Subject: guided pneumatic cylinder, bore 32, stroke 35

Hello,

We build assembly stations for a large car maker. Small guided cylinders push, lift and stop workpieces in them. We need 10,000 a year of one size: double acting, bore 32 mm, stroke 35 mm. The stroke may overrun by 1.5 mm but never fall short. A 50 mm version will follow in the same stations, so please let the two share mountings and as many parts as is sensible.

At 5 bar it must push a moving load of 280 N. Fully out, its tooling face carries 165 N sideways, or 5.1 N m about the stroke, and may not roll by more than 0.1 degrees either way. It runs at up to 500 mm/s empty. With 16.8 kg on it, it runs at up to 180 mm/s and must stop itself at both ends.

The room is 125 mm wide, 52 mm high and 140 mm long when drawn in, counting anything that stands out behind. Mass is at most 2 kg.

Our stations fix these interfaces:
- Base: four screws on 42 x 48 mm, M6 from above or M8 from below, or M6 bolts in two slots 63 mm apart.
- Rear: four M8 on 98 x 34 mm.
- Tooling: four M8 on 96 x 30 mm.
- All three: two 4 mm pins, 42 mm apart.
- Air: Rc 1/8, from the top or from one side, as the station needs.
- Position: 4 mm round magnetic switches.

The air is filtered but not oiled, 1 to 10 bar, proof 15 bar, at -10 to 60 °C. Nobody will grease the units.

Our customer reopens prices every year, and so shall we with you. This is a middle-priced product: it must last, but every operation has to earn its place.

Regards,
Purchasing, assembly stations

**Design reasoning**

**What the loads amount to**

A 32 mm piston has 804 mm² of area, so it pushes 402 N at 5 bar and 804 N at 10 bar. A 14 mm rod leaves 650 mm² for the return, or 325 N at 5 bar. The 280 N load leaves 122 N of push for friction.

The slide itself will weigh about 1 kg. With 16.8 kg on it at 180 mm/s, each end must absorb 17.8 × 0.18² / 2 = 0.29 J, with the air still pushing.

**Three bores side by side**

The piston rod can't guide the load alone. With 0.05 mm of play across a 14 mm rod, a flat or key lets the plate roll by 0.2 degrees, twice the limit. Two separate guide rods are needed, far apart.

Guides above the cylinder would need 32 mm of bore, 23 mm of bush seat and three walls of 3.5 mm. That is 65.5 mm, against 52 allowed. So all three axes lie in one plane, with the guides 78 mm apart. The same 0.05 mm then allows 0.04 degrees, and 5.1 N m becomes a couple of 65 N. The block is 112 mm wide and 47 mm high.

The screws on a 42 mm pitch pass between cylinder and guides. Their 6.7 mm holes leave 1.65 mm to the cylinder and 3.15 mm to the bush seats.

**Plain bushes**

Ball bushes would run more easily. A common one for a 20 mm rod is 32 mm outside, so it would reach to 23 mm from the middle and cut into the mounting holes, which end at 24.35. They also cost more and dislike the knocks of a stopper. Wrapped steel bushes with a bronze and PTFE lining are 23 mm outside. Two in line, 25 mm each, carry each rod.

Fully out, each rod takes 82.5 N at the tooling face, 70 mm ahead of the front bush's middle. The rear bush then holds 82.5 × 70 / 25 = 231 N and the front one 314 N, or 0.63 MPa over 20 x 25 mm. Bending at the bush mouth is 82.5 × 57.5 / 785 = 6 MPa. Strength doesn't call for 20 mm, but that diameter leaves 4 mm of steel round an M12 end thread.

The rods are C45, turned, ground and hard chromed. They are 117 mm long, so their full diameter still fills both bushes when the slide is out.

**One body for two strokes**

A body 15 mm shorter would suit 35 mm of stroke, but it would need its own machining set-ups and stock. I keep the 88 mm body of the 50 mm version and put a 15 mm spacer in front of the piston. The 50 mm version needs a collar without the spacer's pilot. Its guides also need a check, because their full diameter would end 8 mm short of the rear bush's end.

The body is extruded 6063-T6. A solid block of this size weighs 1.25 kg, and milling it to shape would turn about half into chips. The die forms the switch grooves, T-slots, waists and rough bores for nothing. Sawing, milling, honing and hard anodising follow. The cylinder's wall is thinnest at the head gasket's groove, where the rear pin hole leaves 0.85 mm. At proof pressure its hoop stress is 1.5 × 18.15 / 0.85 = 32 MPa.

**Air to both chambers from two sides**

Each chamber has a top port and a side port, and the side ones leave the factory plugged. A 3.5 mm slanted feed runs from each top port into a crescent in the bore wall, passing the guide bore with at least 1.2 mm to spare.

The rear side port can't lie beside its top port, because the M8 corner thread is there. It moves forward to 56 mm from the front. A gallery drilled from the rear joins the two, closed by a pressed 4 mm ball.

At 500 mm/s the air in a feed runs at 804 × 500 / 9.6 = 42 m/s, which is moderate. There are no cables. The piston carries a magnet ring for the switches.

**Seals that survive assembly**

Piston and collar enter from the front, past a circlip groove and an air inlet. The collar's seat is therefore 33.4 mm wide, between the 34 mm mouth and the 32 mm bore. The collar's O-ring, 33.9 mm outside, passes the groove unsqueezed. The piston seal, 33.1 mm when free, is first squeezed by the cone behind the inlet.

The piston is 31.7 mm across, so only its seal touches the bore. The collar, spacer, head cover and piston are turned from 6061-T6, since 10,000 a year of simple round pieces don't call for tooling. DIN 472 circlips hold both covers without screws.

**Stopping on urethane**

A moulded TPU bumper snaps on each piston face and bears on about 250 mm². I estimate that it gives 0.7 mm. The energy is then 0.29 J + 804 N × 0.0007 m = 0.85 J, and the peak force about 2 × 0.85 / 0.0007 = 2.4 kN. I use 2.5 kN. On the 93 mm² ledge of a circlip groove that is 27 MPa. The piston's hubs have room to enter the spacer and the head cover, so no metal meets.

**An end plate that doesn't fight the guides**

The plate is C45, 110 x 44 x 10 mm, sawn and milled from flat bar and nickel plated. Its M8 bolt, at 21.6 N m, pulls 21.6 / (0.2 × 0.008) = 13.5 kN onto 59 mm² of rod end. That 229 MPa comes close to what common aluminium plate bears, so the plate is steel.

Tight seats for all three rods would make them bind in the bushes. The guide rods therefore sit in 20.1 mm seats and take their pitch from the bushes before they are clamped. An M12 bolt at 17 N m gives 7.1 kN. With a friction of 0.15 it holds about 1 kN against slip, where one rod sees 82.5 N.

**Putting it together, and opening it again**

1. Press in the bushes and the ball, and screw in the plugs.
2. Fit the greased head gasket, head cover and rear circlip.
3. Screw the piston to its rod with sealant, and add magnet, seal and bumpers.
4. Grease bore, rod and seals for life, and push the piston in from the front.
5. Slide the collar with its seals and spacer over the rod, and fit the front circlip.
6. Insert the guide rods, set on the plate and run in all three bolts loose, with adhesive.
7. Push the slide home and tighten there, guide bolts first, with spanners on the rods' flats.
8. Test the travel and stick on the label.

For new seals on piston and collar, the plate comes off, then the front circlip, and collar and piston come out forwards.

**Check against the brief**

- Stroke: 35 mm nominal. The covers' float adds 0.4 mm and the bumpers' give a little more, about 0.6 mm in all at 5 bar and 0.8 mm at 10 bar by estimate, of 1.5 mm allowed; to be tested. It never falls short only if the length tolerances of all stacked parts stay within the 0.4 mm; they must still be added up.
- 280 N at 5 bar: enough by area, but not yet shown with friction. With the full side load as well, the bushes carry 1,089 N in all, and a friction of 0.08 takes 87 N of the spare 122 N. The seals' drag must be worked out against the 35 N left. To be tested.
- 165 N and 5.1 N m: met; the rods bend at 6 MPa, and C45 yields at about 300.
- Roll: 0.04 degrees nominal; to be tested with bushes at their limits.
- 500 mm/s empty, and self-stopping with 16.8 kg at 180 mm/s: to be tested. At 500 mm/s the bumpers allow only 1.3 kg on the plate; beyond that the user throttles or adds a stop.
- Room: met, at 112 mm wide, 47.1 mm high over the label and 125 mm long drawn in.
- Mass: 1.75 kg by estimate against 2 kg, met.
- Base, rear, tooling, pin, switch and port interfaces: met. The guide rods stand out 15.5 mm behind when in, so a rear bracket needs two openings. Whether the stations' brackets have them is a question for you.
- 10 bar and 15 bar proof: met by calculation for the body and circlips, at 32 and 27 MPa where 6063-T6 yields at about 160; tightness to be tested. Running empty at 1 bar, the temperature range and life on one greasing: to be tested.
- Loaded at 1 bar: 80 N of push is less than the 87 N of bush friction, so the full side load would stall it near the outer end. Please tell us the load at 1 bar; the full one needs bushes further apart on longer rods.
- Parts shared with the 50 mm version: met for the body and most of the inside; collar and guides as noted.
- 10,000 a year: the processes suit it. Price: not costed.

Nothing locks the slide, so a lifted load drops if the air fails. Pushing and stopping need no lock, so none is built in. Units ordered for lifting come with a pilot-operated check valve with a hand vent, and the instructions of every unit forbid lifting without it. It screws straight into the port that bears the load, so a burst hose doesn't drop the load either, and its pilot line branches from the other port's hose. 16.8 kg and the slide weigh 175 N, which takes 2.7 bar on the smaller side of the piston. Like a fitting in a top port, the valve stands outside the room given, and we have yet to hear if the stations have space for it. Small leaks still let the load sink in time, so nobody may reach under it without a prop. How fast 16.8 kg sinks is to be tested, and the valve isn't costed. Nor is it in the model yet: it must be chosen, and the instructions written, before release.

design.py (build123d, millimetres) builds the pieces and their assembly, and ends with product, the parts list, where each made piece names the folder of its shop programs. Its other words: bodies: what moves as one, the first standing still; joins: how the copies of a body hold; joints: a tree, each at 0 in the pose drawn; flexible: thin and springy; stops: copies that meet at the end of a range; order: each copy with the way it comes from, and how far; show: about six seconds of the product at work; stands: false if it is held, hung or bolted down; mounted: what a wall, door or bench holds; carries: the load of its use; yearly: how many are made in a year; spec: the ratings, loads, sizes and flows of such a product; drives: what moves each axis; tools: tool points with their payload.

FILE: design.py
"""Compact guided air cylinder: bore 32, stroke 35, slide bearings, drawn fully out.

x runs across the rods toward the ports, y along the stroke toward the rear, z up.
Round pieces are built along their own z; sizes on the body count from the middle of the bore's front mouth.
"""
import math

from build123d import *


# ---- Main sizes
BODY_W, BODY_L, BODY_H = 112, 88, 47
BORE, STROKE = 32, 35
GUIDE_PITCH = 78
GUIDE_D, ROD_D = 20, 14
LENGTH_IN = 109.5  # plate face to body rear, retracted
OVERHANG = 15.5  # guide rods beyond the body's rear, retracted
GUIDE_PLAY, ROD_PLAY = 0.05, 0.08  # off the rods' diameters before chrome, which brings the guides to f7
SIDE, TOP = BODY_W / 2, BODY_H / 2
GUIDE_X = (-GUIDE_PITCH / 2, GUIDE_PITCH / 2)
EDGE, RIM = 0.4, 0.3  # chamfers on edges and mouths, and on the covers' rims
LEAD, LEAD_ANGLE = 0.5, 30  # lead-in for seals and bushes: radial size, angle to the axis
LEAD_L = LEAD / math.tan(math.radians(LEAD_ANGLE))
DRILL_POINT = 140  # floors of the blind holes

# Threads: major diameter, pitch, tap drill
M8 = (8, 1.25, 6.8)
M8_FINE = (8, 1, 7)
M12 = (12, 1.75, 10.2)
RC_1_8 = (9.728, 0.907, 8.4)  # taper pipe thread Rc 1/8, ISO 7, at its gauge plane
PIPE_TAPER = 1 / 16  # on the diameter

# ---- Body: the extruded section
CORNER_R, DIE_R, WAIST_R = 1, 0.5, 2  # outer corners, least radius of the die, root of the waists
FLANK_ANGLE = 30  # sides of the channel and of the recesses
GUIDE_WALL_R = 16.5
WAIST_Z, WAIST_SLOPE = 13, 25  # where a flank's waist begins, and the slope of its ledge
PORT_FLAT_Z, PORT_FLAT_SLOPE = 6.5, 65  # lower edge of the flat for the side ports
CHANNEL_X, CHANNEL_W, CHANNEL_DEEP = -37, 19, 6
RECESS_W, RECESS_DEEP = 39.5, 2
UNDER_RECESS_W = 33  # leaves a full seat round the bottom threads
TROUGH_W, TROUGH_DEEP = 16, 4
SWITCH_X, SWITCH_DEEP, SWITCH_D, SWITCH_MOUTH = 11.8, 4.5, 4.4, 3.4  # round groove for a 4 mm magnetic switch
T_PITCH, T_THROAT, T_WIDE, T_LIP, T_DEEP = 63, 6.5, 10.5, 3.5, 9  # T-slots for M6 ISO 4017 bolts
T_PEAK, T_PEAK_W = 12, 6  # the slot's roof climbs along the guide's wall
FOOT_GROOVE_X, FOOT_GROOVE_W, FOOT_GROOVE_DEEP = 42, 4.5, 6.5
CORNER_PITCH, CORNER_HOLE = (98, 34), 5
BORE_STOCK = 1  # on the diameter of the three bores as extruded

# ---- Body: bores
COVER_D = 34
RING_T, RING_GROOVE_D, RING_GROOVE_W = 1.5, 35.7, 1.6  # DIN 472, size 34
RING_EDGE = 2.6  # from an end face to the ring groove, DIN 472
COVER_FLOAT = 0.2  # between a ring and its cover, until the air presses the cover out
RING_SEAT = RING_EDGE + RING_T + COVER_FLOAT  # from an end face to the cover on its shoulder
# The collar's seat is narrower than the ring's bore, so the collar's gasket passes the ring groove unsqueezed. It is wider than
# the free piston seal and runs on past the air inlet, so that seal too is squeezed only by a cone
COLLAR_SEAT_D, COLLAR_SEAT_DEEP = 33.4, 14.5
CORD, GASKET_GROOVE_W = 1.5, 2  # both O-rings
HEAD_GASKET_ID, HEAD_GROOVE_D = 33.5, 36.3
BUSH_OD, BUSH_SUNK = 23, 1  # the seat's lead-in has 30 degrees for the bush maker's 20
BUSH_L, BUSHES_IN_LINE = 25, 2
BUSH_TURN = 90  # puts the joints sideways, out of the line of the load
BUSH_SEAT = BUSH_SUNK + BUSHES_IN_LINE * BUSH_L

# ---- Body: mounting holes
MOUNT_PITCH, MOUNT_FIRST = (42, 48), 21
MOUNT_HOLE, MOUNT_CBORE, MOUNT_CBORE_DEEP = 6.7, 11, 7.5  # for M6 ISO 4762 screws
MOUNT_THREAD = 16  # M8 from below
REAR_THREAD, REAR_DRILLED = 20, 23  # M8 in the rear corners
DOWEL_D, DOWEL_PITCH = 4, 42  # H7, for ISO 2338 pins
DOWEL_SLOT_L = 4.5  # on the plate, the underside and the rear, one of the two locating holes is a short slot
DOWEL_DRILL, DOWEL_DEEP, DOWEL_DRILLED = 3.8, 6, 7  # in the underside and the rear
REAR_SLOT_DEEP = 4  # ends short of the head gasket's groove
MOUNTS = [(side * MOUNT_PITCH[0] / 2, MOUNT_FIRST + k * MOUNT_PITCH[1]) for side in (-1, 1) for k in (0, 1)]
CORNERS = [(i * CORNER_PITCH[0] / 2, k * CORNER_PITCH[1] / 2) for i, k in ((-1, 1), (-1, -1), (1, -1), (1, 1))]
DOWEL_X = (-DOWEL_PITCH / 2, DOWEL_PITCH / 2)
DOWEL_Y = MOUNT_FIRST + MOUNT_PITCH[1] / 2

# ---- Body: ports and air passages
TOP_PORT_X, SIDE_PORT_Z = 35.5, 16
FRONT_PORT_Y, REAR_PORT_Y, REAR_SIDE_PORT_Y = 12, BODY_L - 9, 56
PORT_MOUTH = 11
PORT_THREAD, PORT_DEEP = 9.3, 10.7  # the gauge plane lies in the face; the floor keeps clear of the guide's bore
PASSAGE_D = 3.5
FEED_X, FEED_LEAN, FEED_L = 38.2, 36, 28  # drilled where a top port's mouth will be, so that it leaves the port below a fitting's thread
INLET_D, INLET_W, INLET_OFFSET = 25, 3, 11.5  # a crescent in the bore's wall at each end, in which a feed ends
INLET_Y = (FRONT_PORT_Y, REAR_PORT_Y - 1)  # the rear one spares the head cover's shoulder
GALLERY_X, GALLERY_Z = 32, 14.7  # joins the two rear ports, below the tip of a fitting
BALL_D, BALL_SEAT_D, BALL_SEAT_DEEP = 4, 3.94, 3.3
PLUG_L, PLUG_AF, PLUG_SOCKET = 7, 5, 3.5  # R 1/8, sunk type: it has the gauge diameter at its outer end
PLUG_SUNK = RC_1_8[1]  # flush when hand tight, then one turn of the key

# ---- End plate and bolts
PLATE_W, PLATE_H, PLATE_T = 110, 44, 10
PLATE_PITCH = (96, 30)  # M8, for the user's tooling
HEAD_CBORE = 22
HEAD_CBORE_DEEP, ROD_SEAT_DEEP = 4.5, 2
GUIDE_SEAT_D = 20.1  # lets the guide rods take their pitch from the bushes before they are bolted tight
GUIDE_BOLT_HOLE, PLATE_BOLT_HOLE = 13, 8.4  # ISO 273 fine, which leaves the rod ends a wide seat
GUIDE_HEAD_D, GUIDE_HEAD_R, GUIDE_SOCKET_AF = 20, 0.5, 8
PLATE_HEAD_AF = 14
GUIDE_HEAD_H, GUIDE_SOCKET_DEEP, PLATE_HEAD_H = 4, 3, 4
PLATE_HEAD_D = 16.4  # as headed, before the hexagon is trimmed
GUIDE_BOLT_L, PLATE_BOLT_L = 18, 16  # M12 and M8
BOLT_RUN_OUT, BOLT_FILLET = 2.5, 0.4
GUIDE_BOLT_TURN, PLATE_BOLT_TURN, FRONT_RING_TURN = 10, -5, -20
PLATE_HOLES = [(i * PLATE_PITCH[0] / 2, k * PLATE_PITCH[1] / 2) for i, k in ((-1, 1), (-1, -1), (1, -1), (1, 1))]

# ---- Collar, spacer and head cover
COVER_PLAY = 0.1  # off the covers' diameter; the coats take half of it
COLLAR_L, COLLAR_FLANGE, COLLAR_NECK_D = 10.2, 5.4, 28
COLLAR_RIM, COLLAR_GASKET_Z = 1.2, 3.3  # the rim stops on the cone that leads the gasket into the seat
COLLAR_RELIEF_D = ROD_D + 2 * LEAD  # under the spacer, whose press fit would pinch the rod
COLLAR_GASKET_ID, COLLAR_GROOVE_D = 30.5, 30.9  # stretched onto its groove it is 33.9 outside, and the seat squeezes it by a sixth
ROD_SEAL_OD, ROD_SEAL_H, ROD_SEAL_GROOVE_W, ROD_SEAL_WALL = 18, 2.8, 3.2, 1.5
SPACER_OD, SPACER_ID, SPACER_L = 30, 21, 15  # cuts the body's 50 mm of travel to the stroke
SPACER_PILOT_L, SPACER_PRESS = 4, 0.04  # the coats add 0.035 to the press
HEAD_FLANGE, HEAD_BOSS_D = 3.4, 30
HEAD_LEAD = 0.4  # leads the head cover into its gasket
HEAD_RECESS_D, HEAD_RECESS_DEEP = SPACER_ID, 1  # takes the piston's hub while the bumper is squeezed, as the spacer's bore does
HEAD_HUB_D, HEAD_HUB_H = 22, 2  # stands out inside the retaining ring

# ---- Piston, bumpers and rods
PISTON_D, PISTON_DRUM, PISTON_LAND = 31.7, 10.6, 1.4
PISTON_SEAL_ID, PISTON_SEAL_W, PISTON_SEAL_GROOVE_W = 24, 3, 3.25
LIP_SQUEEZE, PISTON_SQUEEZE = 0.35, 0.56  # by which the rod seal and the piston seal are higher than their room
MAGNET_OD, MAGNET_ID, MAGNET_W, MAGNET_SPLIT, MAGNET_GROOVE_W = 31, 24, 3, 0.5, 3.2
HUB_D, HUB_L, HUB_NECK_D, HUB_NECK_W = 20, 1.4, 19, 0.8  # a bumper's lip snaps into the neck
PISTON_PILOT = 1.5  # depth of the rod's seat in the piston
PIN_HOLES, PIN_CIRCLE, PIN_HOLE_D, PIN_HOLE_DEEP = 4, 14, 3.2, 4  # in the rear hub, for the pin socket that screws the piston on
BUMPER_OD, BUMPER_T, BUMPER_RELIEF_D, BUMPER_DRAFT = 29, 2.2, 20.6, 2  # leaves it room to bulge in the bore
BUMPER_LIP = 0.7
BUMPER_VENTS, BUMPER_VENT_W, BUMPER_VENT_DEEP = 4, 2, 0.5  # let air under a seated bumper
ROD_TIP_D, ROD_TIP_L, ROD_FLATS_AF, ROD_FLATS_L = 13, 9.5, 11, 9  # the flats lie under the rod seal's lip
GUIDE_TIP_D, GUIDE_TIP_L, GUIDE_FLATS_AF, GUIDE_FLATS_L = 19, 9.5, 17, 9  # the free end, which stands out behind the body when the slide is in
FLATS_TURN = 90  # the spanners come from above
ROD_STUD_L, ROD_RELIEF_D, ROD_RELIEF_W = 11.7, 6.6, 2
ROD_THREAD, ROD_DRILLED, ROD_MOUTH = 15, 18, 8.4
GUIDE_THREAD, GUIDE_DRILLED, GUIDE_MOUTH = 18, 22, 12.6

# ---- Label
LABEL_W, LABEL_H, LABEL_T, LABEL_R = 26, 15, 0.1, 1
LABEL_AT = (39, 45)

# ---- Places along the stroke, fully out
PLATE_Y = BODY_L - LENGTH_IN - STROKE
ROD_END_Y = PLATE_Y + PLATE_T - ROD_SEAT_DEEP
COLLAR_STOP_Y = RING_SEAT + COLLAR_RIM
SPACER_Y = RING_SEAT + COLLAR_L
PISTON_Y = SPACER_Y + SPACER_L + BUMPER_T  # front face of the drum
HEAD_STOP_Y = PISTON_Y + PISTON_DRUM + BUMPER_T + STROKE
HEAD_COVER_T = BODY_L - RING_SEAT - HEAD_STOP_Y
HEAD_SHOULDER_Y = BODY_L - RING_SEAT - HEAD_FLANGE
HEAD_GASKET_Y = HEAD_SHOULDER_Y + HEAD_FLANGE / 2
GUIDE_L = BODY_L + OVERHANG - STROKE - ROD_END_Y
ROD_L = PISTON_Y - HUB_L + PISTON_PILOT - ROD_END_Y  # tip to shoulder
MAGNET_Z = PISTON_DRUM - PISTON_LAND - MAGNET_GROOVE_W
BALL_Y = BODY_L - BALL_SEAT_DEEP + math.sqrt(BALL_D ** 2 - PASSAGE_D ** 2) / 2  # seated on the gallery's rim


def tan(degrees):
    return math.tan(math.radians(degrees))


def point_length(d):
    """Length of a drill's point."""
    return d / 2 / tan(DRILL_POINT / 2)


def lead_length(wide, narrow):
    """Length of a lead-in between two diameters."""
    return (wide - narrow) / 2 / tan(LEAD_ANGLE)


def stepped_hole(steps, mouth=0, pointed=True):
    """The room of a hole along +z from its mouth: steps are (diameter, depth), mouth is a 90 degree countersink."""
    first, (last, bottom) = steps[0][0], steps[-1]
    depth = max(mouth - first, 0) / 2
    points = [(0, 0), (mouth / 2, 0)] if mouth else [(0, 0)]
    for d, deep in steps:
        points += [(d / 2, depth), (d / 2, deep)]
        depth = deep
    with BuildPart() as hole:
        with BuildSketch(Plane.XZ):
            Polygon(*points, (0, bottom + pointed * point_length(last)), align=None)
        revolve(axis=Axis.Z)
    return hole.part


def port_hole():
    """The room of an Rc 1/8 port along +z from its mouth."""
    gauge, _, core = RC_1_8
    mouth_deep = (PORT_MOUTH - gauge) / 2
    with BuildPart() as port:
        with BuildSketch(Plane.XZ):
            Polygon((0, 0), (PORT_MOUTH / 2, 0), *[((gauge - PIPE_TAPER * z) / 2, z) for z in (mouth_deep, PORT_THREAD)],
                    (core / 2, PORT_THREAD), (core / 2, PORT_DEEP), (0, PORT_DEEP), align=None)
        revolve(axis=Axis.Z)
    return port.part


def dowel_slot(deep):
    """The room of a locating slot along +z from its mouth; it is long along x."""
    with BuildPart() as slot:
        with BuildSketch():
            SlotOverall(DOWEL_SLOT_L + 2 * EDGE, DOWEL_D + 2 * EDGE)
        extrude(amount=EDGE, taper=45)
        with BuildSketch():
            SlotOverall(DOWEL_SLOT_L, DOWEL_D)
        extrude(amount=deep)
    return slot.part


def into(at, along):
    """Where a hole starts, and the way it runs."""
    return Plane(origin=at, z_dir=along).location


def air_passages():
    """The drillings that lead from the ports to the bore: start, direction and length of each."""
    floor, lean = SIDE - PORT_DEEP, math.radians(FEED_LEAN)
    slanted, inward = Vector(-math.sin(lean), 0, -math.cos(lean)), Vector(-1, 0, 0)
    return {
        "front feed": (Vector(FEED_X, FRONT_PORT_Y, TOP), slanted, FEED_L),
        "rear feed": (Vector(FEED_X, REAR_PORT_Y, TOP), slanted, FEED_L),
        "gallery": (Vector(GALLERY_X, BODY_L, GALLERY_Z), Vector(0, -1, 0), BODY_L - REAR_SIDE_PORT_Y + PASSAGE_D / 2),
        "front link": (Vector(floor, FRONT_PORT_Y, GALLERY_Z), inward, floor - TOP_PORT_X),
        "rear link": (Vector(floor, REAR_SIDE_PORT_Y, GALLERY_Z), inward, floor - GALLERY_X + PASSAGE_D / 4),
    }


def body_section():
    """The section as it leaves the extrusion die: x across, y up."""
    def notch(x, face, wide, deep):
        foot = wide / 2 - deep * tan(FLANK_ANGLE)
        floor = face - math.copysign(deep, face)
        return [(x - wide / 2, face), (x - foot, floor), (x + foot, floor), (x + wide / 2, face)]

    def waist(side, top, slope):
        deep = 6
        return [(side * SIDE, top), (side * (SIDE - deep), top - deep * tan(slope)),
                (side * (SIDE - deep), -WAIST_Z + deep * tan(WAIST_SLOPE)), (side * SIDE, -WAIST_Z)]

    def corners(sketch):
        """The vertices at which the outline kinks."""
        edges = sketch.edges()
        def kinks(v):
            a, b = [e.tangent_at(t) for e in edges for t in (0, 1) if (e.position_at(t) - Vector(v)).length < 1e-4]
            return abs(a.dot(b)) < 0.999
        return [v for v in sketch.vertices() if kinks(v)]

    with BuildSketch() as section:
        RectangleRounded(BODY_W, BODY_H, CORNER_R)
        # waists and the peaks of the T-slots, then the round walls of the guides
        Polygon(*waist(-1, WAIST_Z, WAIST_SLOPE), align=None, mode=Mode.SUBTRACT)
        Polygon(*waist(1, PORT_FLAT_Z, PORT_FLAT_SLOPE), align=None, mode=Mode.SUBTRACT)
        with Locations(*[(side * (T_PITCH - T_WIDE + T_PEAK_W) / 2, -TOP + (T_LIP + T_PEAK) / 2) for side in (-1, 1)]):
            Rectangle(T_PEAK_W, T_PEAK - T_LIP, mode=Mode.SUBTRACT)
        with Locations(*[(x, 0) for x in GUIDE_X]):
            Circle(GUIDE_WALL_R)
        fillet([v for v in corners(section) if GUIDE_PITCH / 2 < abs(v.X) < SIDE - DIE_R], WAIST_R)
        # channel, recesses and switch grooves
        Polygon(*notch(CHANNEL_X, TOP, CHANNEL_W, CHANNEL_DEEP), align=None, mode=Mode.SUBTRACT)
        for up, wide in ((1, RECESS_W), (-1, UNDER_RECESS_W)):
            Polygon(*notch(0, up * TOP, wide, RECESS_DEEP), align=None, mode=Mode.SUBTRACT)
            Polygon(*notch(0, up * (TOP - RECESS_DEEP), TROUGH_W, TROUGH_DEEP - RECESS_DEEP), align=None, mode=Mode.SUBTRACT)
            with Locations(*[(side * SWITCH_X, up * (TOP - SWITCH_DEEP)) for side in (-1, 1)]):
                Circle(SWITCH_D / 2, mode=Mode.SUBTRACT)
                Rectangle(SWITCH_MOUTH, SWITCH_DEEP, align=(Align.CENTER, Align.MIN if up > 0 else Align.MAX), mode=Mode.SUBTRACT)
        # T-slots and the grooves beside the feet
        with Locations(*[(side * T_PITCH / 2, -TOP + T_LIP) for side in (-1, 1)]):
            Rectangle(T_WIDE, T_DEEP - T_LIP, align=(Align.CENTER, Align.MIN), mode=Mode.SUBTRACT)
            Rectangle(T_THROAT, T_LIP, align=(Align.CENTER, Align.MAX), mode=Mode.SUBTRACT)
        with Locations(*[(side * FOOT_GROOVE_X, -TOP) for side in (-1, 1)]):
            SlotOverall(2 * FOOT_GROOVE_DEEP, FOOT_GROOVE_W, rotation=90, mode=Mode.SUBTRACT)
        fillet(corners(section), DIE_R)
        # the three bores, and corner holes wherever they cross no port
        Circle((BORE - BORE_STOCK) / 2, mode=Mode.SUBTRACT)
        with Locations(*[(x, 0) for x in GUIDE_X]):
            Circle((BUSH_OD - BORE_STOCK) / 2, mode=Mode.SUBTRACT)
        with Locations(*CORNERS[:3]):
            Circle(CORNER_HOLE / 2, mode=Mode.SUBTRACT)
    return section.sketch


def make_body():
    section = body_section()
    cover, groove, seat, rim_d = COVER_D / 2, RING_GROOVE_D / 2, COLLAR_SEAT_D / 2, COVER_D - COVER_PLAY
    mouth = [(cover + LEAD, 0), (cover, LEAD_L), (cover, RING_EDGE),
             (groove, RING_EDGE), (groove, RING_EDGE + RING_GROOVE_W), (cover, RING_EDGE + RING_GROOVE_W)]
    collar_seat = [(cover, COLLAR_STOP_Y - lead_length(COVER_D, rim_d)), (seat, COLLAR_STOP_Y + lead_length(rim_d, COLLAR_SEAT_D)),
                   (seat, COLLAR_SEAT_DEEP), (BORE / 2, COLLAR_SEAT_DEEP + lead_length(COLLAR_SEAT_D, BORE))]
    gasket_from, gasket_to = HEAD_GASKET_Y - GASKET_GROOVE_W / 2, HEAD_GASKET_Y + GASKET_GROOVE_W / 2
    guide_rear = (BUSH_OD - BORE_STOCK) / 2
    down, up, forward, inward = (0, 0, -1), (0, 0, 1), (0, -1, 0), (-1, 0, 0)
    counterbore = stepped_hole([(MOUNT_CBORE, MOUNT_CBORE_DEEP), (MOUNT_HOLE, BODY_H)], MOUNT_CBORE + 2 * EDGE)
    bottom_thread = stepped_hole([(M8[0], MOUNT_THREAD)], M8[0] + 2 * EDGE, pointed=False)
    rear_thread = stepped_hole([(M8[0], REAR_THREAD), (M8[2], REAR_DRILLED)], M8[0] + 2 * EDGE)
    dowel_hole = stepped_hole([(DOWEL_D, DOWEL_DEEP), (DOWEL_DRILL, DOWEL_DRILLED)], DOWEL_D + 2 * EDGE)
    under_slot, rear_slot, port = dowel_slot(DOWEL_DEEP), dowel_slot(REAR_SLOT_DEEP), port_hole()
    ball_seat = stepped_hole([(BALL_SEAT_D, BALL_SEAT_DEEP)], BALL_SEAT_D + 2 * EDGE, pointed=False)
    passages = [(into(at - way * PASSAGE_D, way), stepped_hole([(PASSAGE_D, PASSAGE_D + length)])) for at, way, length in air_passages().values()]
    with BuildPart() as body:
        with BuildSketch(Plane.XZ):
            add(section)
        extrude(amount=-BODY_L)
        # cylinder bore, H9, honed to Ra 0.2, with a seat and a ring groove at each end and the head gasket's groove
        with BuildSketch():
            Polygon((0, 0), *mouth, *collar_seat,
                    (BORE / 2, HEAD_SHOULDER_Y), (cover, HEAD_SHOULDER_Y), (cover, gasket_from), (HEAD_GROOVE_D / 2, gasket_from),
                    (HEAD_GROOVE_D / 2, gasket_to), (cover, gasket_to), *[(r, BODY_L - y) for r, y in reversed(mouth)], (0, BODY_L), align=None)
        revolve(axis=Axis.Y, mode=Mode.SUBTRACT)
        # bush seats, H7
        for x in GUIDE_X:
            with BuildSketch(Plane((x, 0, 0))):
                Polygon((0, 0), (BUSH_OD / 2 + LEAD, 0), (BUSH_OD / 2, LEAD_L), (BUSH_OD / 2, BUSH_SEAT), (guide_rear, BUSH_SEAT),
                        (guide_rear, BODY_L - LEAD_L), (guide_rear + LEAD, BODY_L), (0, BODY_L), align=None)
            revolve(axis=Axis((x, 0, 0), (0, 1, 0)), mode=Mode.SUBTRACT)
        # mounting from above, from below and from the rear
        with Locations(*[into((x, y, TOP), down) for x, y in MOUNTS]):
            add(counterbore, mode=Mode.SUBTRACT)
        with Locations(*[into((x, y, -TOP), up) for x, y in MOUNTS]):
            add(bottom_thread, mode=Mode.SUBTRACT)
        with Locations(*[into((x, BODY_L, z), forward) for x, z in CORNERS]):
            add(rear_thread, mode=Mode.SUBTRACT)
        with Locations(into((DOWEL_X[0], DOWEL_Y, -TOP), up), into((DOWEL_X[0], BODY_L, 0), forward)):
            add(dowel_hole, mode=Mode.SUBTRACT)
        with Locations((DOWEL_X[1], DOWEL_Y, -TOP)):
            add(under_slot, mode=Mode.SUBTRACT)
        with Locations(Location((DOWEL_X[1], BODY_L, 0), (90, 0, 0))):
            add(rear_slot, mode=Mode.SUBTRACT)
        # ports, inlets, passages and the seat of the ball that closes the gallery
        with Locations(*[into((TOP_PORT_X, y, TOP), down) for y in (FRONT_PORT_Y, REAR_PORT_Y)],
                       *[into((SIDE, y, SIDE_PORT_Z), inward) for y in (FRONT_PORT_Y, REAR_SIDE_PORT_Y)]):
            add(port, mode=Mode.SUBTRACT)
        with Locations(*[into((INLET_OFFSET, y, 0), forward) for y in INLET_Y]):
            Cylinder(INLET_D / 2, INLET_W, mode=Mode.SUBTRACT)
        for place, passage in passages:
            with Locations(place):
                add(passage, mode=Mode.SUBTRACT)
        with Locations(into((GALLERY_X, BODY_L, GALLERY_Z), forward)):
            add(ball_seat, mode=Mode.SUBTRACT)
    return body.part


def make_end_plate():
    """The tooling face lies on z = 0, the rods come from below."""
    rods = ((GUIDE_X[0], GUIDE_BOLT_HOLE, GUIDE_SEAT_D), (0, PLATE_BOLT_HOLE, ROD_TIP_D), (GUIDE_X[1], GUIDE_BOLT_HOLE, GUIDE_SEAT_D))
    with BuildPart() as plate:
        with BuildSketch():
            Rectangle(PLATE_W, PLATE_H)
            chamfer(vertices(), EDGE)
        extrude(amount=-PLATE_T)
        for x, hole, seat in rods:
            with Locations((x, 0, 0)):
                CounterBoreHole(hole / 2, HEAD_CBORE / 2, HEAD_CBORE_DEEP)
            with Locations((x, 0, -PLATE_T)):
                Cylinder(seat / 2, 2 * ROD_SEAT_DEEP, mode=Mode.SUBTRACT)
        with Locations(*PLATE_HOLES):
            Hole(M8[0] / 2)
        with Locations((DOWEL_X[1], 0)):
            Hole(DOWEL_D / 2)
        with BuildSketch():
            with Locations((DOWEL_X[0], 0)):
                SlotOverall(DOWEL_SLOT_L, DOWEL_D)
        extrude(amount=-PLATE_T, mode=Mode.SUBTRACT)
        levels = plate.edges().group_by(Axis.Z)
        chamfer(levels[0] + levels[-1], EDGE)
    return plate.part


def make_guide_rod():
    """z = 0 is the end in the plate, ground square to the diameter; a cone keeps the spanner flats off the bushes' lining."""
    r, tip, neck = (GUIDE_D - GUIDE_PLAY) / 2, (GUIDE_TIP_D - GUIDE_PLAY) / 2, GUIDE_L - GUIDE_TIP_L
    thread = stepped_hole([(M12[0], GUIDE_THREAD), (M12[2], GUIDE_DRILLED)], GUIDE_MOUTH)
    with BuildPart() as rod:
        with BuildSketch(Plane.XZ):
            Polygon((0, 0), (r - EDGE, 0), (r, EDGE), (r, neck - LEAD_L), (tip, neck), (tip, GUIDE_L - LEAD_L), (tip - LEAD, GUIDE_L), (0, GUIDE_L), align=None)
        revolve(axis=Axis.Z)
        add(thread, mode=Mode.SUBTRACT)
        with BuildSketch(Plane.XY.offset(GUIDE_L)):
            with GridLocations(0, GUIDE_FLATS_AF + GUIDE_D, 1, 2):
                Rectangle(GUIDE_D, GUIDE_D)
        extrude(amount=-GUIDE_FLATS_L, mode=Mode.SUBTRACT)
    return rod.part


def make_piston_rod():
    """z = 0 is the end in the plate; a cone behind the spanner flats leads the rod seal on."""
    r, tip, stud, relief = (ROD_D - ROD_PLAY) / 2, (ROD_TIP_D - ROD_PLAY) / 2, M8_FINE[0] / 2, ROD_RELIEF_D / 2
    end = ROD_L + ROD_STUD_L
    thread = stepped_hole([(M8[0], ROD_THREAD), (M8[2], ROD_DRILLED)], ROD_MOUTH)
    with BuildPart() as rod:
        with BuildSketch(Plane.XZ):
            Polygon((0, 0), (tip - RIM, 0), (tip, RIM), (tip, ROD_TIP_L), (r, ROD_TIP_L + LEAD_L), (r, ROD_L - EDGE), (r - EDGE, ROD_L),
                    (relief, ROD_L), (relief, ROD_L + ROD_RELIEF_W), (stud, ROD_L + ROD_RELIEF_W), (stud, end - (stud - relief)), (relief, end), (0, end), align=None)
        revolve(axis=Axis.Z)
        add(thread, mode=Mode.SUBTRACT)
        with BuildSketch():
            with GridLocations(0, ROD_FLATS_AF + ROD_D, 1, 2):
                Rectangle(ROD_D, ROD_D)
        extrude(amount=ROD_FLATS_L, mode=Mode.SUBTRACT)
    return rod.part


def bolt_shank(size, length, rolled=True):
    """Half outline from the tip to the head, which bears on z = 0; the run-out stays at the rolling diameter."""
    d, pitch, _ = size
    blank = (d - 0.65 * pitch) / 2
    crest = [(d / 2, -length + pitch / 2 + EDGE), (d / 2, -BOLT_RUN_OUT), (blank, -BOLT_RUN_OUT)] if rolled else [(blank, EDGE - length)]
    return [(0, -length), (blank - EDGE, -length), *crest, (blank, -BOLT_FILLET), (blank + BOLT_FILLET, 0)]


def plate_bolt_head():
    """Half outline of the head before trimming; its cone chamfers the hexagon's corners."""
    r, flat = PLATE_HEAD_D / 2, PLATE_HEAD_AF / 2
    return [(r, 0), (r, PLATE_HEAD_H - (r - flat) * tan(30)), (flat, PLATE_HEAD_H), (0, PLATE_HEAD_H)]


def make_guide_bolt():
    r = GUIDE_HEAD_D / 2
    with BuildPart() as bolt:
        with BuildSketch(Plane.XZ):
            Polygon(*bolt_shank(M12, GUIDE_BOLT_L), (r, 0), (r, GUIDE_HEAD_H), (0, GUIDE_HEAD_H), align=None)
            fillet([v for v in vertices() if v.X > r - EDGE], GUIDE_HEAD_R)
        revolve(axis=Axis.Z)
        with BuildSketch(Plane.XY.offset(GUIDE_HEAD_H)):
            RegularPolygon(GUIDE_SOCKET_AF / 2, 6, major_radius=False)
        extrude(amount=-GUIDE_SOCKET_DEEP, mode=Mode.SUBTRACT)
    return bolt.part


def make_plate_bolt():
    with BuildPart() as bolt:
        with BuildSketch(Plane.XZ):
            Polygon(*bolt_shank(M8, PLATE_BOLT_L), *plate_bolt_head(), align=None)
        revolve(axis=Axis.Z)
        with BuildSketch(Plane.XY.offset(-PLATE_BOLT_L)):
            RegularPolygon(PLATE_HEAD_AF / 2, 6, major_radius=False)
        extrude(amount=PLATE_BOLT_L + PLATE_HEAD_H, mode=Mode.INTERSECT)
    return bolt.part


def ring_groove(outer, inner, start, wide):
    """The room of a groove between two diameters."""
    with BuildPart() as groove:
        with BuildSketch(Plane.XY.offset(start)):
            Circle(outer / 2)
            Circle(inner / 2, mode=Mode.SUBTRACT)
        extrude(amount=wide)
    return groove.part


def make_collar():
    """The front cover, in which the rod runs; z = 0 is its outer face. Air passes round its neck."""
    rim, r = (COVER_D - COVER_PLAY) / 2, (COLLAR_SEAT_D - COVER_PLAY) / 2
    neck, pilot, bore = COLLAR_NECK_D / 2, (SPACER_ID + SPACER_PRESS) / 2, ROD_D / 2
    end, relief = COLLAR_L + SPACER_PILOT_L, COLLAR_RELIEF_D / 2
    gasket_groove = ring_groove(COVER_D, COLLAR_GROOVE_D, COLLAR_GASKET_Z - GASKET_GROOVE_W / 2, GASKET_GROOVE_W)
    seal_groove = ring_groove(ROD_SEAL_OD, ROD_D / 2, ROD_SEAL_WALL, ROD_SEAL_GROOVE_W)
    with BuildPart() as collar:
        with BuildSketch(Plane.XZ):
            Polygon((bore + EDGE, 0), (rim - RIM, 0), (rim, RIM), (rim, COLLAR_RIM), (r, COLLAR_RIM + lead_length(COVER_D, COLLAR_SEAT_D)),
                    (r, COLLAR_FLANGE - RIM), (r - RIM, COLLAR_FLANGE), (neck, COLLAR_FLANGE),
                    (neck, COLLAR_L), (pilot, COLLAR_L), (pilot, end - LEAD_L), (pilot - LEAD, end), (relief + RIM, end), (relief, end - RIM),
                    (relief, COLLAR_L), (bore, COLLAR_L - LEAD_L), (bore, EDGE), align=None)
        revolve(axis=Axis.Z)
        add(gasket_groove, mode=Mode.SUBTRACT)
        add(seal_groove, mode=Mode.SUBTRACT)
    return collar.part


def make_spacer():
    with BuildPart() as spacer:
        with BuildSketch():
            Circle(SPACER_OD / 2)
            Circle(SPACER_ID / 2, mode=Mode.SUBTRACT)
        extrude(amount=SPACER_L)
        chamfer(spacer.edges().filter_by(GeomType.CIRCLE), EDGE)
    return spacer.part


def make_head_cover():
    """z = 0 faces the retaining ring; the boss meets only the bumper, and leaves a ring of room for the air."""
    r, boss, hub = (COVER_D - COVER_PLAY) / 2, HEAD_BOSS_D / 2, HEAD_HUB_D / 2
    recess = stepped_hole([(HEAD_RECESS_D, HEAD_RECESS_DEEP)], HEAD_RECESS_D + 2 * RIM, pointed=False)
    with BuildPart() as cover:
        with BuildSketch(Plane.XZ):
            Polygon((0, -HEAD_HUB_H), (hub - EDGE, -HEAD_HUB_H), (hub, EDGE - HEAD_HUB_H), (hub, 0), (r - RIM, 0), (r, RIM),
                    (r, HEAD_FLANGE - HEAD_LEAD / tan(LEAD_ANGLE)), (r - HEAD_LEAD, HEAD_FLANGE), (boss, HEAD_FLANGE),
                    (boss, HEAD_COVER_T - EDGE), (boss - EDGE, HEAD_COVER_T), (0, HEAD_COVER_T), align=None)
        revolve(axis=Axis.Z)
        with Locations(into((0, 0, HEAD_COVER_T), (0, 0, -1))):
            add(recess, mode=Mode.SUBTRACT)
    return cover.part


def make_piston():
    """z = 0 is the front face of the drum; the seal lies in front, so that it never reaches the rear inlet."""
    r, hub, neck, thread, pilot = PISTON_D / 2, HUB_D / 2, HUB_NECK_D / 2, M8_FINE[0] / 2, ROD_D / 2
    face = [(hub - RIM, -HUB_L), (hub, RIM - HUB_L), (hub, -HUB_NECK_W), (neck, -HUB_NECK_W), (neck, 0), (r - EDGE, 0), (r, EDGE)]
    seat, rear = PISTON_PILOT - HUB_L, PISTON_DRUM + HUB_L
    seal_groove = ring_groove(BORE, PISTON_SEAL_ID, PISTON_LAND, PISTON_SEAL_GROOVE_W)
    magnet_groove = ring_groove(BORE, MAGNET_ID, MAGNET_Z, MAGNET_GROOVE_W)
    pin_hole = stepped_hole([(PIN_HOLE_D, PIN_HOLE_DEEP)], PIN_HOLE_D + 2 * RIM)
    with BuildPart() as piston:
        with BuildSketch(Plane.XZ):
            Polygon((thread, seat), (pilot, seat), (pilot, EDGE - HUB_L), (pilot + EDGE, -HUB_L), *face,
                    *[(x, PISTON_DRUM - z) for x, z in reversed(face)], (thread + EDGE, rear), (thread, rear - EDGE), align=None)
        revolve(axis=Axis.Z)
        add(seal_groove, mode=Mode.SUBTRACT)
        add(magnet_groove, mode=Mode.SUBTRACT)
        with Locations(into((0, 0, rear), (0, 0, -1))):
            with PolarLocations(PIN_CIRCLE / 2, PIN_HOLES):
                add(pin_hole, mode=Mode.SUBTRACT)
    return piston.part


def make_bumper():
    """z = 0 lies on the piston."""
    r, relief, lip = BUMPER_OD / 2, BUMPER_RELIEF_D / 2, HUB_NECK_D / 2
    with BuildPart() as bumper:
        with BuildSketch(Plane.XZ):
            Polygon((lip, 0), (r, 0), (r - BUMPER_T * tan(BUMPER_DRAFT), BUMPER_T), (relief + (BUMPER_T - BUMPER_LIP) * tan(BUMPER_DRAFT), BUMPER_T), (relief, BUMPER_LIP), (lip, BUMPER_LIP), align=None)
        revolve(axis=Axis.Z)
        with BuildSketch(Plane.XY.offset(BUMPER_T)):
            with PolarLocations((r + relief) / 2, BUMPER_VENTS, start_angle=45):
                Rectangle(r - lip, BUMPER_VENT_W)
        extrude(amount=-BUMPER_VENT_DEEP, mode=Mode.SUBTRACT)
    return bumper.part


def make_label():
    with BuildPart() as label:
        with BuildSketch():
            RectangleRounded(LABEL_W, LABEL_H, LABEL_R)
        extrude(amount=LABEL_T)
    return label.part


# ---- Bought pieces

def make_guide_bush():
    """A wrapped bush to ISO 3547, with its joint toward -y."""
    joint, lead = 0.3, 1
    with BuildPart() as bush:
        Cylinder(BUSH_OD / 2, BUSH_L, align=(Align.CENTER, Align.CENTER, Align.MIN))
        chamfer(bush.edges().filter_by(GeomType.CIRCLE), lead, lead * tan(20), reference=bush.faces().filter_by(GeomType.CYLINDER)[0])
        Hole(GUIDE_D / 2)
        chamfer(bush.edges().filter_by(GeomType.CIRCLE).filter_by(lambda e: abs(e.radius - GUIDE_D / 2) < 0.01), 0.3)
        with Locations((0, -BUSH_OD / 2, 0)):
            Box(joint, BUSH_OD, 3 * BUSH_L, mode=Mode.SUBTRACT)
    return bush.part


def make_retaining_ring():
    """As sprung into its groove, with the gap toward +x."""
    outer, lug, wide, hole, gap = RING_GROOVE_D / 2, 5.4, 3.3, 2.5, 7.5
    reach = outer - lug + hole
    turn = math.degrees(math.asin((gap / 2 + hole) / reach))
    with BuildPart() as ring:
        with BuildSketch() as flat:
            Circle(outer + wide)
            with Locations((0.2 * wide, 0)):
                Circle(outer - 0.8 * wide, mode=Mode.SUBTRACT)  # off centre: the ring thins toward its lugs
            with Locations(Rotation(0, 0, turn)):
                with Locations((outer, -gap / 4)):
                    Rectangle(2 * lug, 2 * hole + gap / 2)
            mirror(about=Plane.XZ)
            Circle(outer, mode=Mode.INTERSECT)
            Rectangle(2 * outer, gap, align=(Align.MIN, Align.CENTER), mode=Mode.SUBTRACT)
            fillet(flat.vertices(), 0.2 * wide)
            with PolarLocations(reach, 2, start_angle=-turn, angular_range=4 * turn):
                Circle(hole / 2, mode=Mode.SUBTRACT)
        extrude(amount=RING_T)
    return ring.part


def make_rod_seal():
    """A U-cup with its heel on z = 0; the lips open toward the pressure and are drawn free."""
    inner, outer, h, over = (ROD_D - ROD_PLAY) / 2, ROD_SEAL_OD / 2, ROD_SEAL_H, LIP_SQUEEZE / 2
    middle = (inner + outer) / 2
    with BuildPart() as seal:
        with BuildSketch(Plane.XZ):
            Polygon((inner + 0.1, 0), (outer - 0.1, 0), (outer - 0.1, 0.4 * h), (outer + over, 0.85 * h), (outer - 0.2, h), (middle + 0.4, h), (middle + 0.2, 0.5 * h),
                    (middle - 0.2, 0.5 * h), (middle - 0.4, h), (inner + 0.2, h), (inner - over, 0.85 * h), (inner + 0.1, 0.4 * h), align=None)
        revolve(axis=Axis.Z)
    return seal.part


def make_piston_seal():
    """A double-acting seal with a round crown and a springy waist, drawn free; its middle plane is z = 0."""
    high, waist_r, waist_deep = (BORE - PISTON_SEAL_ID) / 2 + PISTON_SQUEEZE, 1, 0.6
    with BuildPart() as seal:
        with BuildSketch(Plane.XZ):
            with Locations((PISTON_SEAL_ID / 2 + high / 2, 0)):
                SlotOverall(high, PISTON_SEAL_W)
                with GridLocations(0, PISTON_SEAL_W + 2 * (waist_r - waist_deep), 1, 2):
                    Circle(waist_r, mode=Mode.SUBTRACT)
        revolve(axis=Axis.Z)
    return seal.part


def make_magnet():
    """Split, so that it opens over the piston without being stretched."""
    with BuildPart() as magnet:
        with BuildSketch():
            Circle(MAGNET_OD / 2)
            Circle(MAGNET_ID / 2, mode=Mode.SUBTRACT)
            Rectangle(MAGNET_OD, MAGNET_SPLIT, align=(Align.MIN, Align.CENTER), mode=Mode.SUBTRACT)
        extrude(amount=MAGNET_W)
    return magnet.part


def make_gasket(inside):
    with BuildPart() as gasket:
        Torus((inside + CORD) / 2, CORD / 2)
    return gasket.part


def make_port_plug():
    """Its outer end lies on z = 0."""
    with BuildPart() as plug:
        Cone((RC_1_8[0] - PIPE_TAPER * PLUG_L) / 2, RC_1_8[0] / 2, PLUG_L, align=(Align.CENTER, Align.CENTER, Align.MAX))
        chamfer(plug.edges().filter_by(GeomType.CIRCLE), 0.6 * RC_1_8[1])
        with BuildSketch():
            RegularPolygon(PLUG_AF / 2, 6, major_radius=False)
        extrude(amount=-PLUG_SOCKET, mode=Mode.SUBTRACT)
    return plug.part


def make_ball():
    with BuildPart() as ball:
        Sphere(BALL_D / 2)
    return ball.part


def rearward(y, x=0, turn=0):
    """On a rod's axis, with the piece's z toward the rear."""
    return Location((x, y, TOP), (-90, 0, turn))


def forward(y, x=0, turn=0):
    """On a rod's axis, with the piece's z toward the front."""
    return Location((x, y, TOP), (90, 0, turn))

if __name__ == "__main__":
    guide_rod, guide_bolt, bush, bumper = make_guide_rod(), make_guide_bolt(), make_guide_bush(), make_bumper()
    ring, plug = make_retaining_ring(), make_port_plug()
    assembly = Compound(children=[
        Location((0, 0, TOP)) * make_body(),  # Body-1
        *[rearward(BUSH_SUNK + k * BUSH_L, x, BUSH_TURN) * bush for k in range(BUSHES_IN_LINE) for x in GUIDE_X],  # Guide bush
        *[Location((SIDE - PLUG_SUNK, y, TOP + SIDE_PORT_Z), (0, 90, 0)) * plug for y in (FRONT_PORT_Y, REAR_SIDE_PORT_Y)],  # Port plug
        Location((GALLERY_X, BALL_Y, TOP + GALLERY_Z)) * make_ball(),  # Ball-1
        Location((*LABEL_AT, BODY_H)) * make_label(),  # Label-1
        forward(RING_EDGE + RING_T, turn=FRONT_RING_TURN) * ring,  # Retaining ring-1
        rearward(RING_SEAT) * make_collar(),  # Collar-1
        rearward(RING_SEAT + COLLAR_GASKET_Z) * make_gasket(COLLAR_GASKET_ID),  # Collar gasket-1
        rearward(RING_SEAT + ROD_SEAL_WALL) * make_rod_seal(),  # Rod seal-1
        rearward(SPACER_Y) * make_spacer(),  # Spacer-1
        rearward(HEAD_GASKET_Y) * make_gasket(HEAD_GASKET_ID),  # Head gasket-1
        forward(BODY_L - RING_SEAT) * make_head_cover(),  # Head cover-1
        rearward(BODY_L - RING_EDGE - RING_T) * ring,  # Retaining ring-2
        rearward(PISTON_Y) * make_piston(),  # Piston-1
        rearward(PISTON_Y + PISTON_LAND + PISTON_SEAL_GROOVE_W / 2) * make_piston_seal(),  # Piston seal-1
        rearward(PISTON_Y + MAGNET_Z) * make_magnet(),  # Magnet-1
        forward(PISTON_Y) * bumper,  # Bumper-1
        rearward(PISTON_Y + PISTON_DRUM) * bumper,  # Bumper-2
        rearward(ROD_END_Y, turn=FLATS_TURN) * make_piston_rod(),  # Piston rod-1
        *[rearward(ROD_END_Y, x, FLATS_TURN) * guide_rod for x in GUIDE_X],  # Guide rod
        forward(PLATE_Y) * make_end_plate(),  # End plate-1
        *[forward(PLATE_Y + HEAD_CBORE_DEEP, x, GUIDE_BOLT_TURN) * guide_bolt for x in GUIDE_X],  # Guide bolt
        forward(PLATE_Y + HEAD_CBORE_DEEP, turn=PLATE_BOLT_TURN) * make_plate_bolt(),  # Plate bolt-1
    ])


# ---- Ratings
BAR_RATED, BAR_MOST, BAR_PROOF = 5, 10, 15
PISTON_AREA = math.pi * BORE ** 2 / 4
THRUST, THRUST_MOST = (round(PISTON_AREA * bar / 10) for bar in (BAR_RATED, BAR_MOST))
SIDE_LOAD, PLATE_TORQUE = 165, 5.1  # N and N m at the plate
PAYLOAD_KG, SLIDE_KG = round(SIDE_LOAD / 9.81, 1), 1
SPEED = 500  # mm/s, unloaded
# The bumpers may stop a kinetic energy of 0.29 J. That is full speed with up to 1.3 kg on the plate, 300 mm/s with 5.4 kg and 180 mm/s
# with the whole payload; the user sets it by meter-out throttles, or fits an outside stop. With 10 bar behind it, this squeezes
# a bumper (250 mm2 of urethane) by 0.7 of its 2.2 mm, and no metal meets.
STOP_JOULES, STOP_FORCE = 0.29, 2500
LOADED_SPEED = math.floor(1000 * math.sqrt(2 * STOP_JOULES / (PAYLOAD_KG + SLIDE_KG)))
FRONT, REAR = [0, -1, 0], [0, 1, 0]


def threaded(male, size, start, end):
    return {"male": male, "d": size[0], "pitch": size[1], "from": start, "to": end}


def pipe_threaded(male, start, end):
    return {**threaded(male, RC_1_8, start, end), "taper": f"1:{1 / PIPE_TAPER:g}"}


product = {
    "name": "Compact guided air cylinder, bore 32, stroke 35",
    "yearly": 10000,
    "pieces": {
        "Body": {"folder": "body", "material": "aluminium 6063-T6", "finish": "anodised aluminium",
                 "threads": [*[pipe_threaded(False, [SIDE, y, SIDE_PORT_Z], [SIDE - PORT_THREAD, y, SIDE_PORT_Z]) for y in (FRONT_PORT_Y, REAR_SIDE_PORT_Y)],
                             *[pipe_threaded(False, [TOP_PORT_X, y, TOP], [TOP_PORT_X, y, TOP - PORT_THREAD]) for y in (FRONT_PORT_Y, REAR_PORT_Y)]]},
        "End plate": {"folder": "end_plate", "material": "steel C45", "finish": "nickel"},
        "Guide rod": {"folder": "guide_rod", "material": "steel C45", "finish": "chrome",
                      "threads": [threaded(False, M12, [0, 0, 0], [0, 0, GUIDE_THREAD])]},
        "Piston rod": {"folder": "piston_rod", "material": "steel C45", "finish": "chrome",
                       "threads": [threaded(False, M8, [0, 0, 0], [0, 0, ROD_THREAD]),
                                   threaded(True, M8_FINE, [0, 0, ROD_L + ROD_STUD_L], [0, 0, ROD_L + ROD_RELIEF_W])]},
        "Guide bolt": {"folder": "guide_bolt", "material": "bolt steel 23MnB4", "finish": "nickel",
                       "threads": [threaded(True, M12, [0, 0, -BOLT_RUN_OUT], [0, 0, -GUIDE_BOLT_L])]},
        "Plate bolt": {"folder": "plate_bolt", "material": "bolt steel 23MnB4", "finish": "nickel",
                       "threads": [threaded(True, M8, [0, 0, -BOLT_RUN_OUT], [0, 0, -PLATE_BOLT_L])]},
        "Piston": {"folder": "piston", "material": "aluminium 6061-T6", "finish": "anodised aluminium",
                   "threads": [threaded(False, M8_FINE, [0, 0, PISTON_PILOT - HUB_L], [0, 0, PISTON_DRUM + HUB_L])]},
        "Collar": {"folder": "collar", "material": "aluminium 6061-T6", "finish": "anodised aluminium"},
        "Head cover": {"folder": "head_cover", "material": "aluminium 6061-T6", "finish": "anodised aluminium"},
        "Spacer": {"folder": "spacer", "material": "aluminium 6061-T6", "finish": "anodised aluminium"},
        "Bumper": {"folder": "bumper", "material": "TPU", "finish": "#d9c58a plastic"},
        "Label": {"folder": "label", "material": "PET", "finish": "#7f948c plastic"},
        "Guide bush": {"bought": "wrapped composite bush 20 x 23 x 25", "material": "mild steel strip with sintered bronze and PTFE lining", "finish": "bronze", "grams": 19},
        "Retaining ring": {"bought": "bore circlip DIN 472 34 x 1.5, groove 35.7 x 1.6", "material": "spring steel", "finish": "blackened spring steel", "grams": 3.2, "flexible": True},
        "Rod seal": {"bought": "pneumatic rod seal 14 x 18 x 2.8, NBR U-cup, 16 bar", "material": "rubber NBR", "finish": "black rubber", "grams": 0.3},
        "Piston seal": {"bought": "pneumatic piston seal 32 x 24 x 3, NBR, double acting, 16 bar", "material": "rubber NBR", "finish": "black rubber", "grams": 1.1},
        "Collar gasket": {"bought": f"ORING {COLLAR_GASKET_ID}x{CORD}", "material": "rubber NBR", "finish": "black rubber"},
        "Head gasket": {"bought": f"ORING {HEAD_GASKET_ID}x{CORD}", "material": "rubber NBR", "finish": "black rubber"},
        # The magnet is nitrile rubber filled with ferrite
        "Magnet": {"bought": "split flexible ring magnet 31 x 24 x 3, ferrite bonded in NBR, magnetised along", "material": "rubber NBR", "finish": "#4a3f3a plastic", "grams": 3.3},
        # The plugs go in with pipe sealant, and come out again if the side ports are used
        "Port plug": {"bought": "taper screw plug R1/8 x 7, sunk type, steel, hexagon socket 5", "material": "mild steel S235", "finish": "nickel", "grams": 2.9,
                      "threads": [pipe_threaded(True, [0, 0, 0], [0, 0, -PLUG_L])]},
        "Ball": {"bought": f"BALL {BALL_D}"},
    },
    "bodies": {
        "body": ["Body-1"],
        "slide": ["End plate-1", "Guide rod-1", "Guide rod-2", "Guide bolt-1", "Guide bolt-2", "Plate bolt-1", "Piston rod-1",
                  "Piston-1", "Piston seal-1", "Magnet-1", "Bumper-1", "Bumper-2"],
    },
    "joins": [
        *[[f"Guide bush-{k + 1}", "Body-1", "press"] for k in range(2 * BUSHES_IN_LINE)],
        ["Ball-1", "Body-1", "press"],
        ["Spacer-1", "Collar-1", "press"],
        ["Bumper-1", "Piston-1", "snap"],
        ["Bumper-2", "Piston-1", "snap"],
        ["Piston-1", "Piston rod-1", "glue"],  # anaerobic sealant locks and seals the thread, tightened to 8 N m by the pin holes and the rod's flats
        ["Plate bolt-1", "Piston rod-1", "glue"],  # thread adhesive, tightened to 21.6 N m against a spanner on the rod's flats
        *[[f"Guide bolt-{k}", f"Guide rod-{k}", "glue"] for k in (1, 2)],  # thread adhesive, tightened to 17 N m against a spanner on the rod's flats
        ["Label-1", "Body-1", "glue"],
    ],
    # Under air the covers move out to their rings and the bumpers give, which adds about 0.6 to the stroke
    "joints": [{"name": "stroke", "type": "slide", "on": "body", "moves": "slide", "at": [0, 0, TOP], "axis": FRONT, "range": [-STROKE, 0]}],
    "stops": [{"joint": "stroke", "at": 0, "between": ["Bumper-1", "Spacer-1"]},
              {"joint": "stroke", "at": -STROKE, "between": ["Bumper-2", "Head cover-1"]}],
    # Supply: filtered air at 1 to 10 bar from the user's 5/2 valve; it needs no oil, as the unit is greased for life.
    # The rear top port drives out (804 mm2), the front one in (650 mm2).
    # The unit has no electrics and no cables; its magnet works the switches that a user slides into the grooves.
    # Rated and peak are the push at 5 and 10 bar; the pull is 325 and 650 N
    "drives": [{"joint": "stroke", "by": ["Body-1", "Piston-1"], "rated": THRUST, "peak": THRUST_MOST, "speed": SPEED, "brake": False}],
    # The payload is the allowed side load; it moves at LOADED_SPEED at most
    "tools": [{"on": "End plate-1", "at": [0, PLATE_Y, TOP], "payload_kg": PAYLOAD_KG}],
    "carries": [{"on": ["End plate-1"], "newtons": SIDE_LOAD}],
    "stands": False,
    "mounted": ["Body-1"],
    "order": [
        {"put": ["Body-1"]},
        {"put": ["Guide bush-3", "Guide bush-4"], "from": FRONT, "travel": 60},
        {"put": ["Guide bush-1", "Guide bush-2"], "from": FRONT, "travel": 35},
        {"put": ["Ball-1"], "from": REAR, "travel": 10},
        {"put": ["Port plug-1", "Port plug-2"], "from": [1, 0, 0], "travel": 15},
        # From here on, bore, seats, piston rod, both seals and both gaskets go in wet with lithium soap grease NLGI 2, 2 g in all
        {"put": ["Head gasket-1"], "from": REAR, "travel": 15},
        {"put": ["Head cover-1"], "from": REAR, "travel": 15},
        {"put": ["Retaining ring-2"], "from": REAR, "travel": 10},
        {"group": "piston", "steps": [
            {"put": ["Piston rod-1"]},
            {"put": ["Piston-1"], "from": REAR, "travel": 20},
            {"put": ["Magnet-1"], "from": REAR, "travel": 15},
            {"put": ["Piston seal-1"], "from": FRONT, "travel": 90},
            {"put": ["Bumper-1"], "from": FRONT, "travel": 90},
            {"put": ["Bumper-2"], "from": REAR, "travel": 10}]},
        {"put": ["@piston"], "from": FRONT, "travel": 55},
        {"group": "collar", "steps": [
            {"put": ["Collar-1"]},
            {"put": ["Rod seal-1"], "from": FRONT, "travel": 10},
            {"put": ["Collar gasket-1"], "from": FRONT, "travel": 10},
            {"put": ["Spacer-1"], "from": REAR, "travel": 10}]},
        {"put": ["@collar"], "from": FRONT, "travel": 85},
        {"put": ["Retaining ring-1"], "from": FRONT, "travel": 60},
        # The bushes line the guide rods up. All three bolts are run in loose, the slide is pushed home, and there they are
        # tightened, the guide bolts first, before the adhesive sets. The unit must then run its whole stroke at 1 bar.
        {"put": ["Guide rod-1", "Guide rod-2"], "from": FRONT, "travel": 80},
        {"put": ["End plate-1"], "from": FRONT, "travel": 10},
        {"put": ["Guide bolt-1", "Guide bolt-2"], "from": FRONT, "travel": 30},
        {"put": ["Plate bolt-1"], "from": FRONT, "travel": 30},
        {"put": ["Label-1"], "from": [0, 0, 1], "travel": 10},
    ],
    "show": [
        {"move": {"stroke": -STROKE}, "seconds": 1.5},
        {"move": {"stroke": -STROKE}, "seconds": 0.5},
        {"move": {"stroke": 0}, "seconds": 1.5},
        {"move": {"stroke": 0}, "seconds": 0.5},
        {"move": {"stroke": -STROKE}, "seconds": 0.5},
        {"move": {"stroke": 0}, "seconds": 0.5},
        {"move": {"stroke": -STROKE}, "seconds": 0.5},
        {"move": {"stroke": 0}, "seconds": 0.5},
    ],
    "spec": {
        "size": [BODY_W, LENGTH_IN + STROKE, BODY_H],
        "grams": 1750,
        "mates": [["End plate-1", "M8"], ["Body-1", "M8"], ["Body-1", "Rc1/8"]],
        "stop_joules": STOP_JOULES, "speed_with_payload": LOADED_SPEED,
        "work": [{"drive": "stroke", "by": "fluid", "out": "stroke", "travel": STROKE, "newtons": round(0.7 * THRUST), "rated": THRUST}],
        "loads": [{"in": "Body-1", "bar": BAR_PROOF},
                  {"on": "End plate-1", "newtons": SIDE_LOAD, "way": [0, 0, -1], "at": [0, PLATE_Y, TOP]},
                  {"on": "End plate-1", "newtons": round(PLATE_TORQUE * 1000 / GUIDE_X[1]), "way": [0, 0, -1], "at": [GUIDE_X[1], PLATE_Y, TOP]},
                  {"on": "Piston-1", "newtons": THRUST_MOST, "way": FRONT, "at": [0, PISTON_Y + PISTON_DRUM, TOP]},
                  {"on": "Spacer-1", "newtons": STOP_FORCE, "way": FRONT, "at": [0, SPACER_Y + SPACER_L, TOP]},
                  {"on": "Head cover-1", "newtons": STOP_FORCE, "way": REAR, "at": [0, HEAD_STOP_Y, TOP]}],
        # Each flow ends in its chamber and leaves by the port that it came in by; the piston seal parts the two
        "flows": [
            {"of": "air", "bar": BAR_MOST, "in": [TOP_PORT_X, REAR_PORT_Y, BODY_H - 2], "out": [0, HEAD_STOP_Y - STROKE / 2, TOP], "bore": 2.5},
            {"of": "air", "bar": BAR_MOST, "in": [TOP_PORT_X, FRONT_PORT_Y, BODY_H - 2], "out": [0, PISTON_Y - BUMPER_T / 2, TOP + (BORE + BUMPER_OD) / 4], "bore": 2.5},
        ],
    },
}
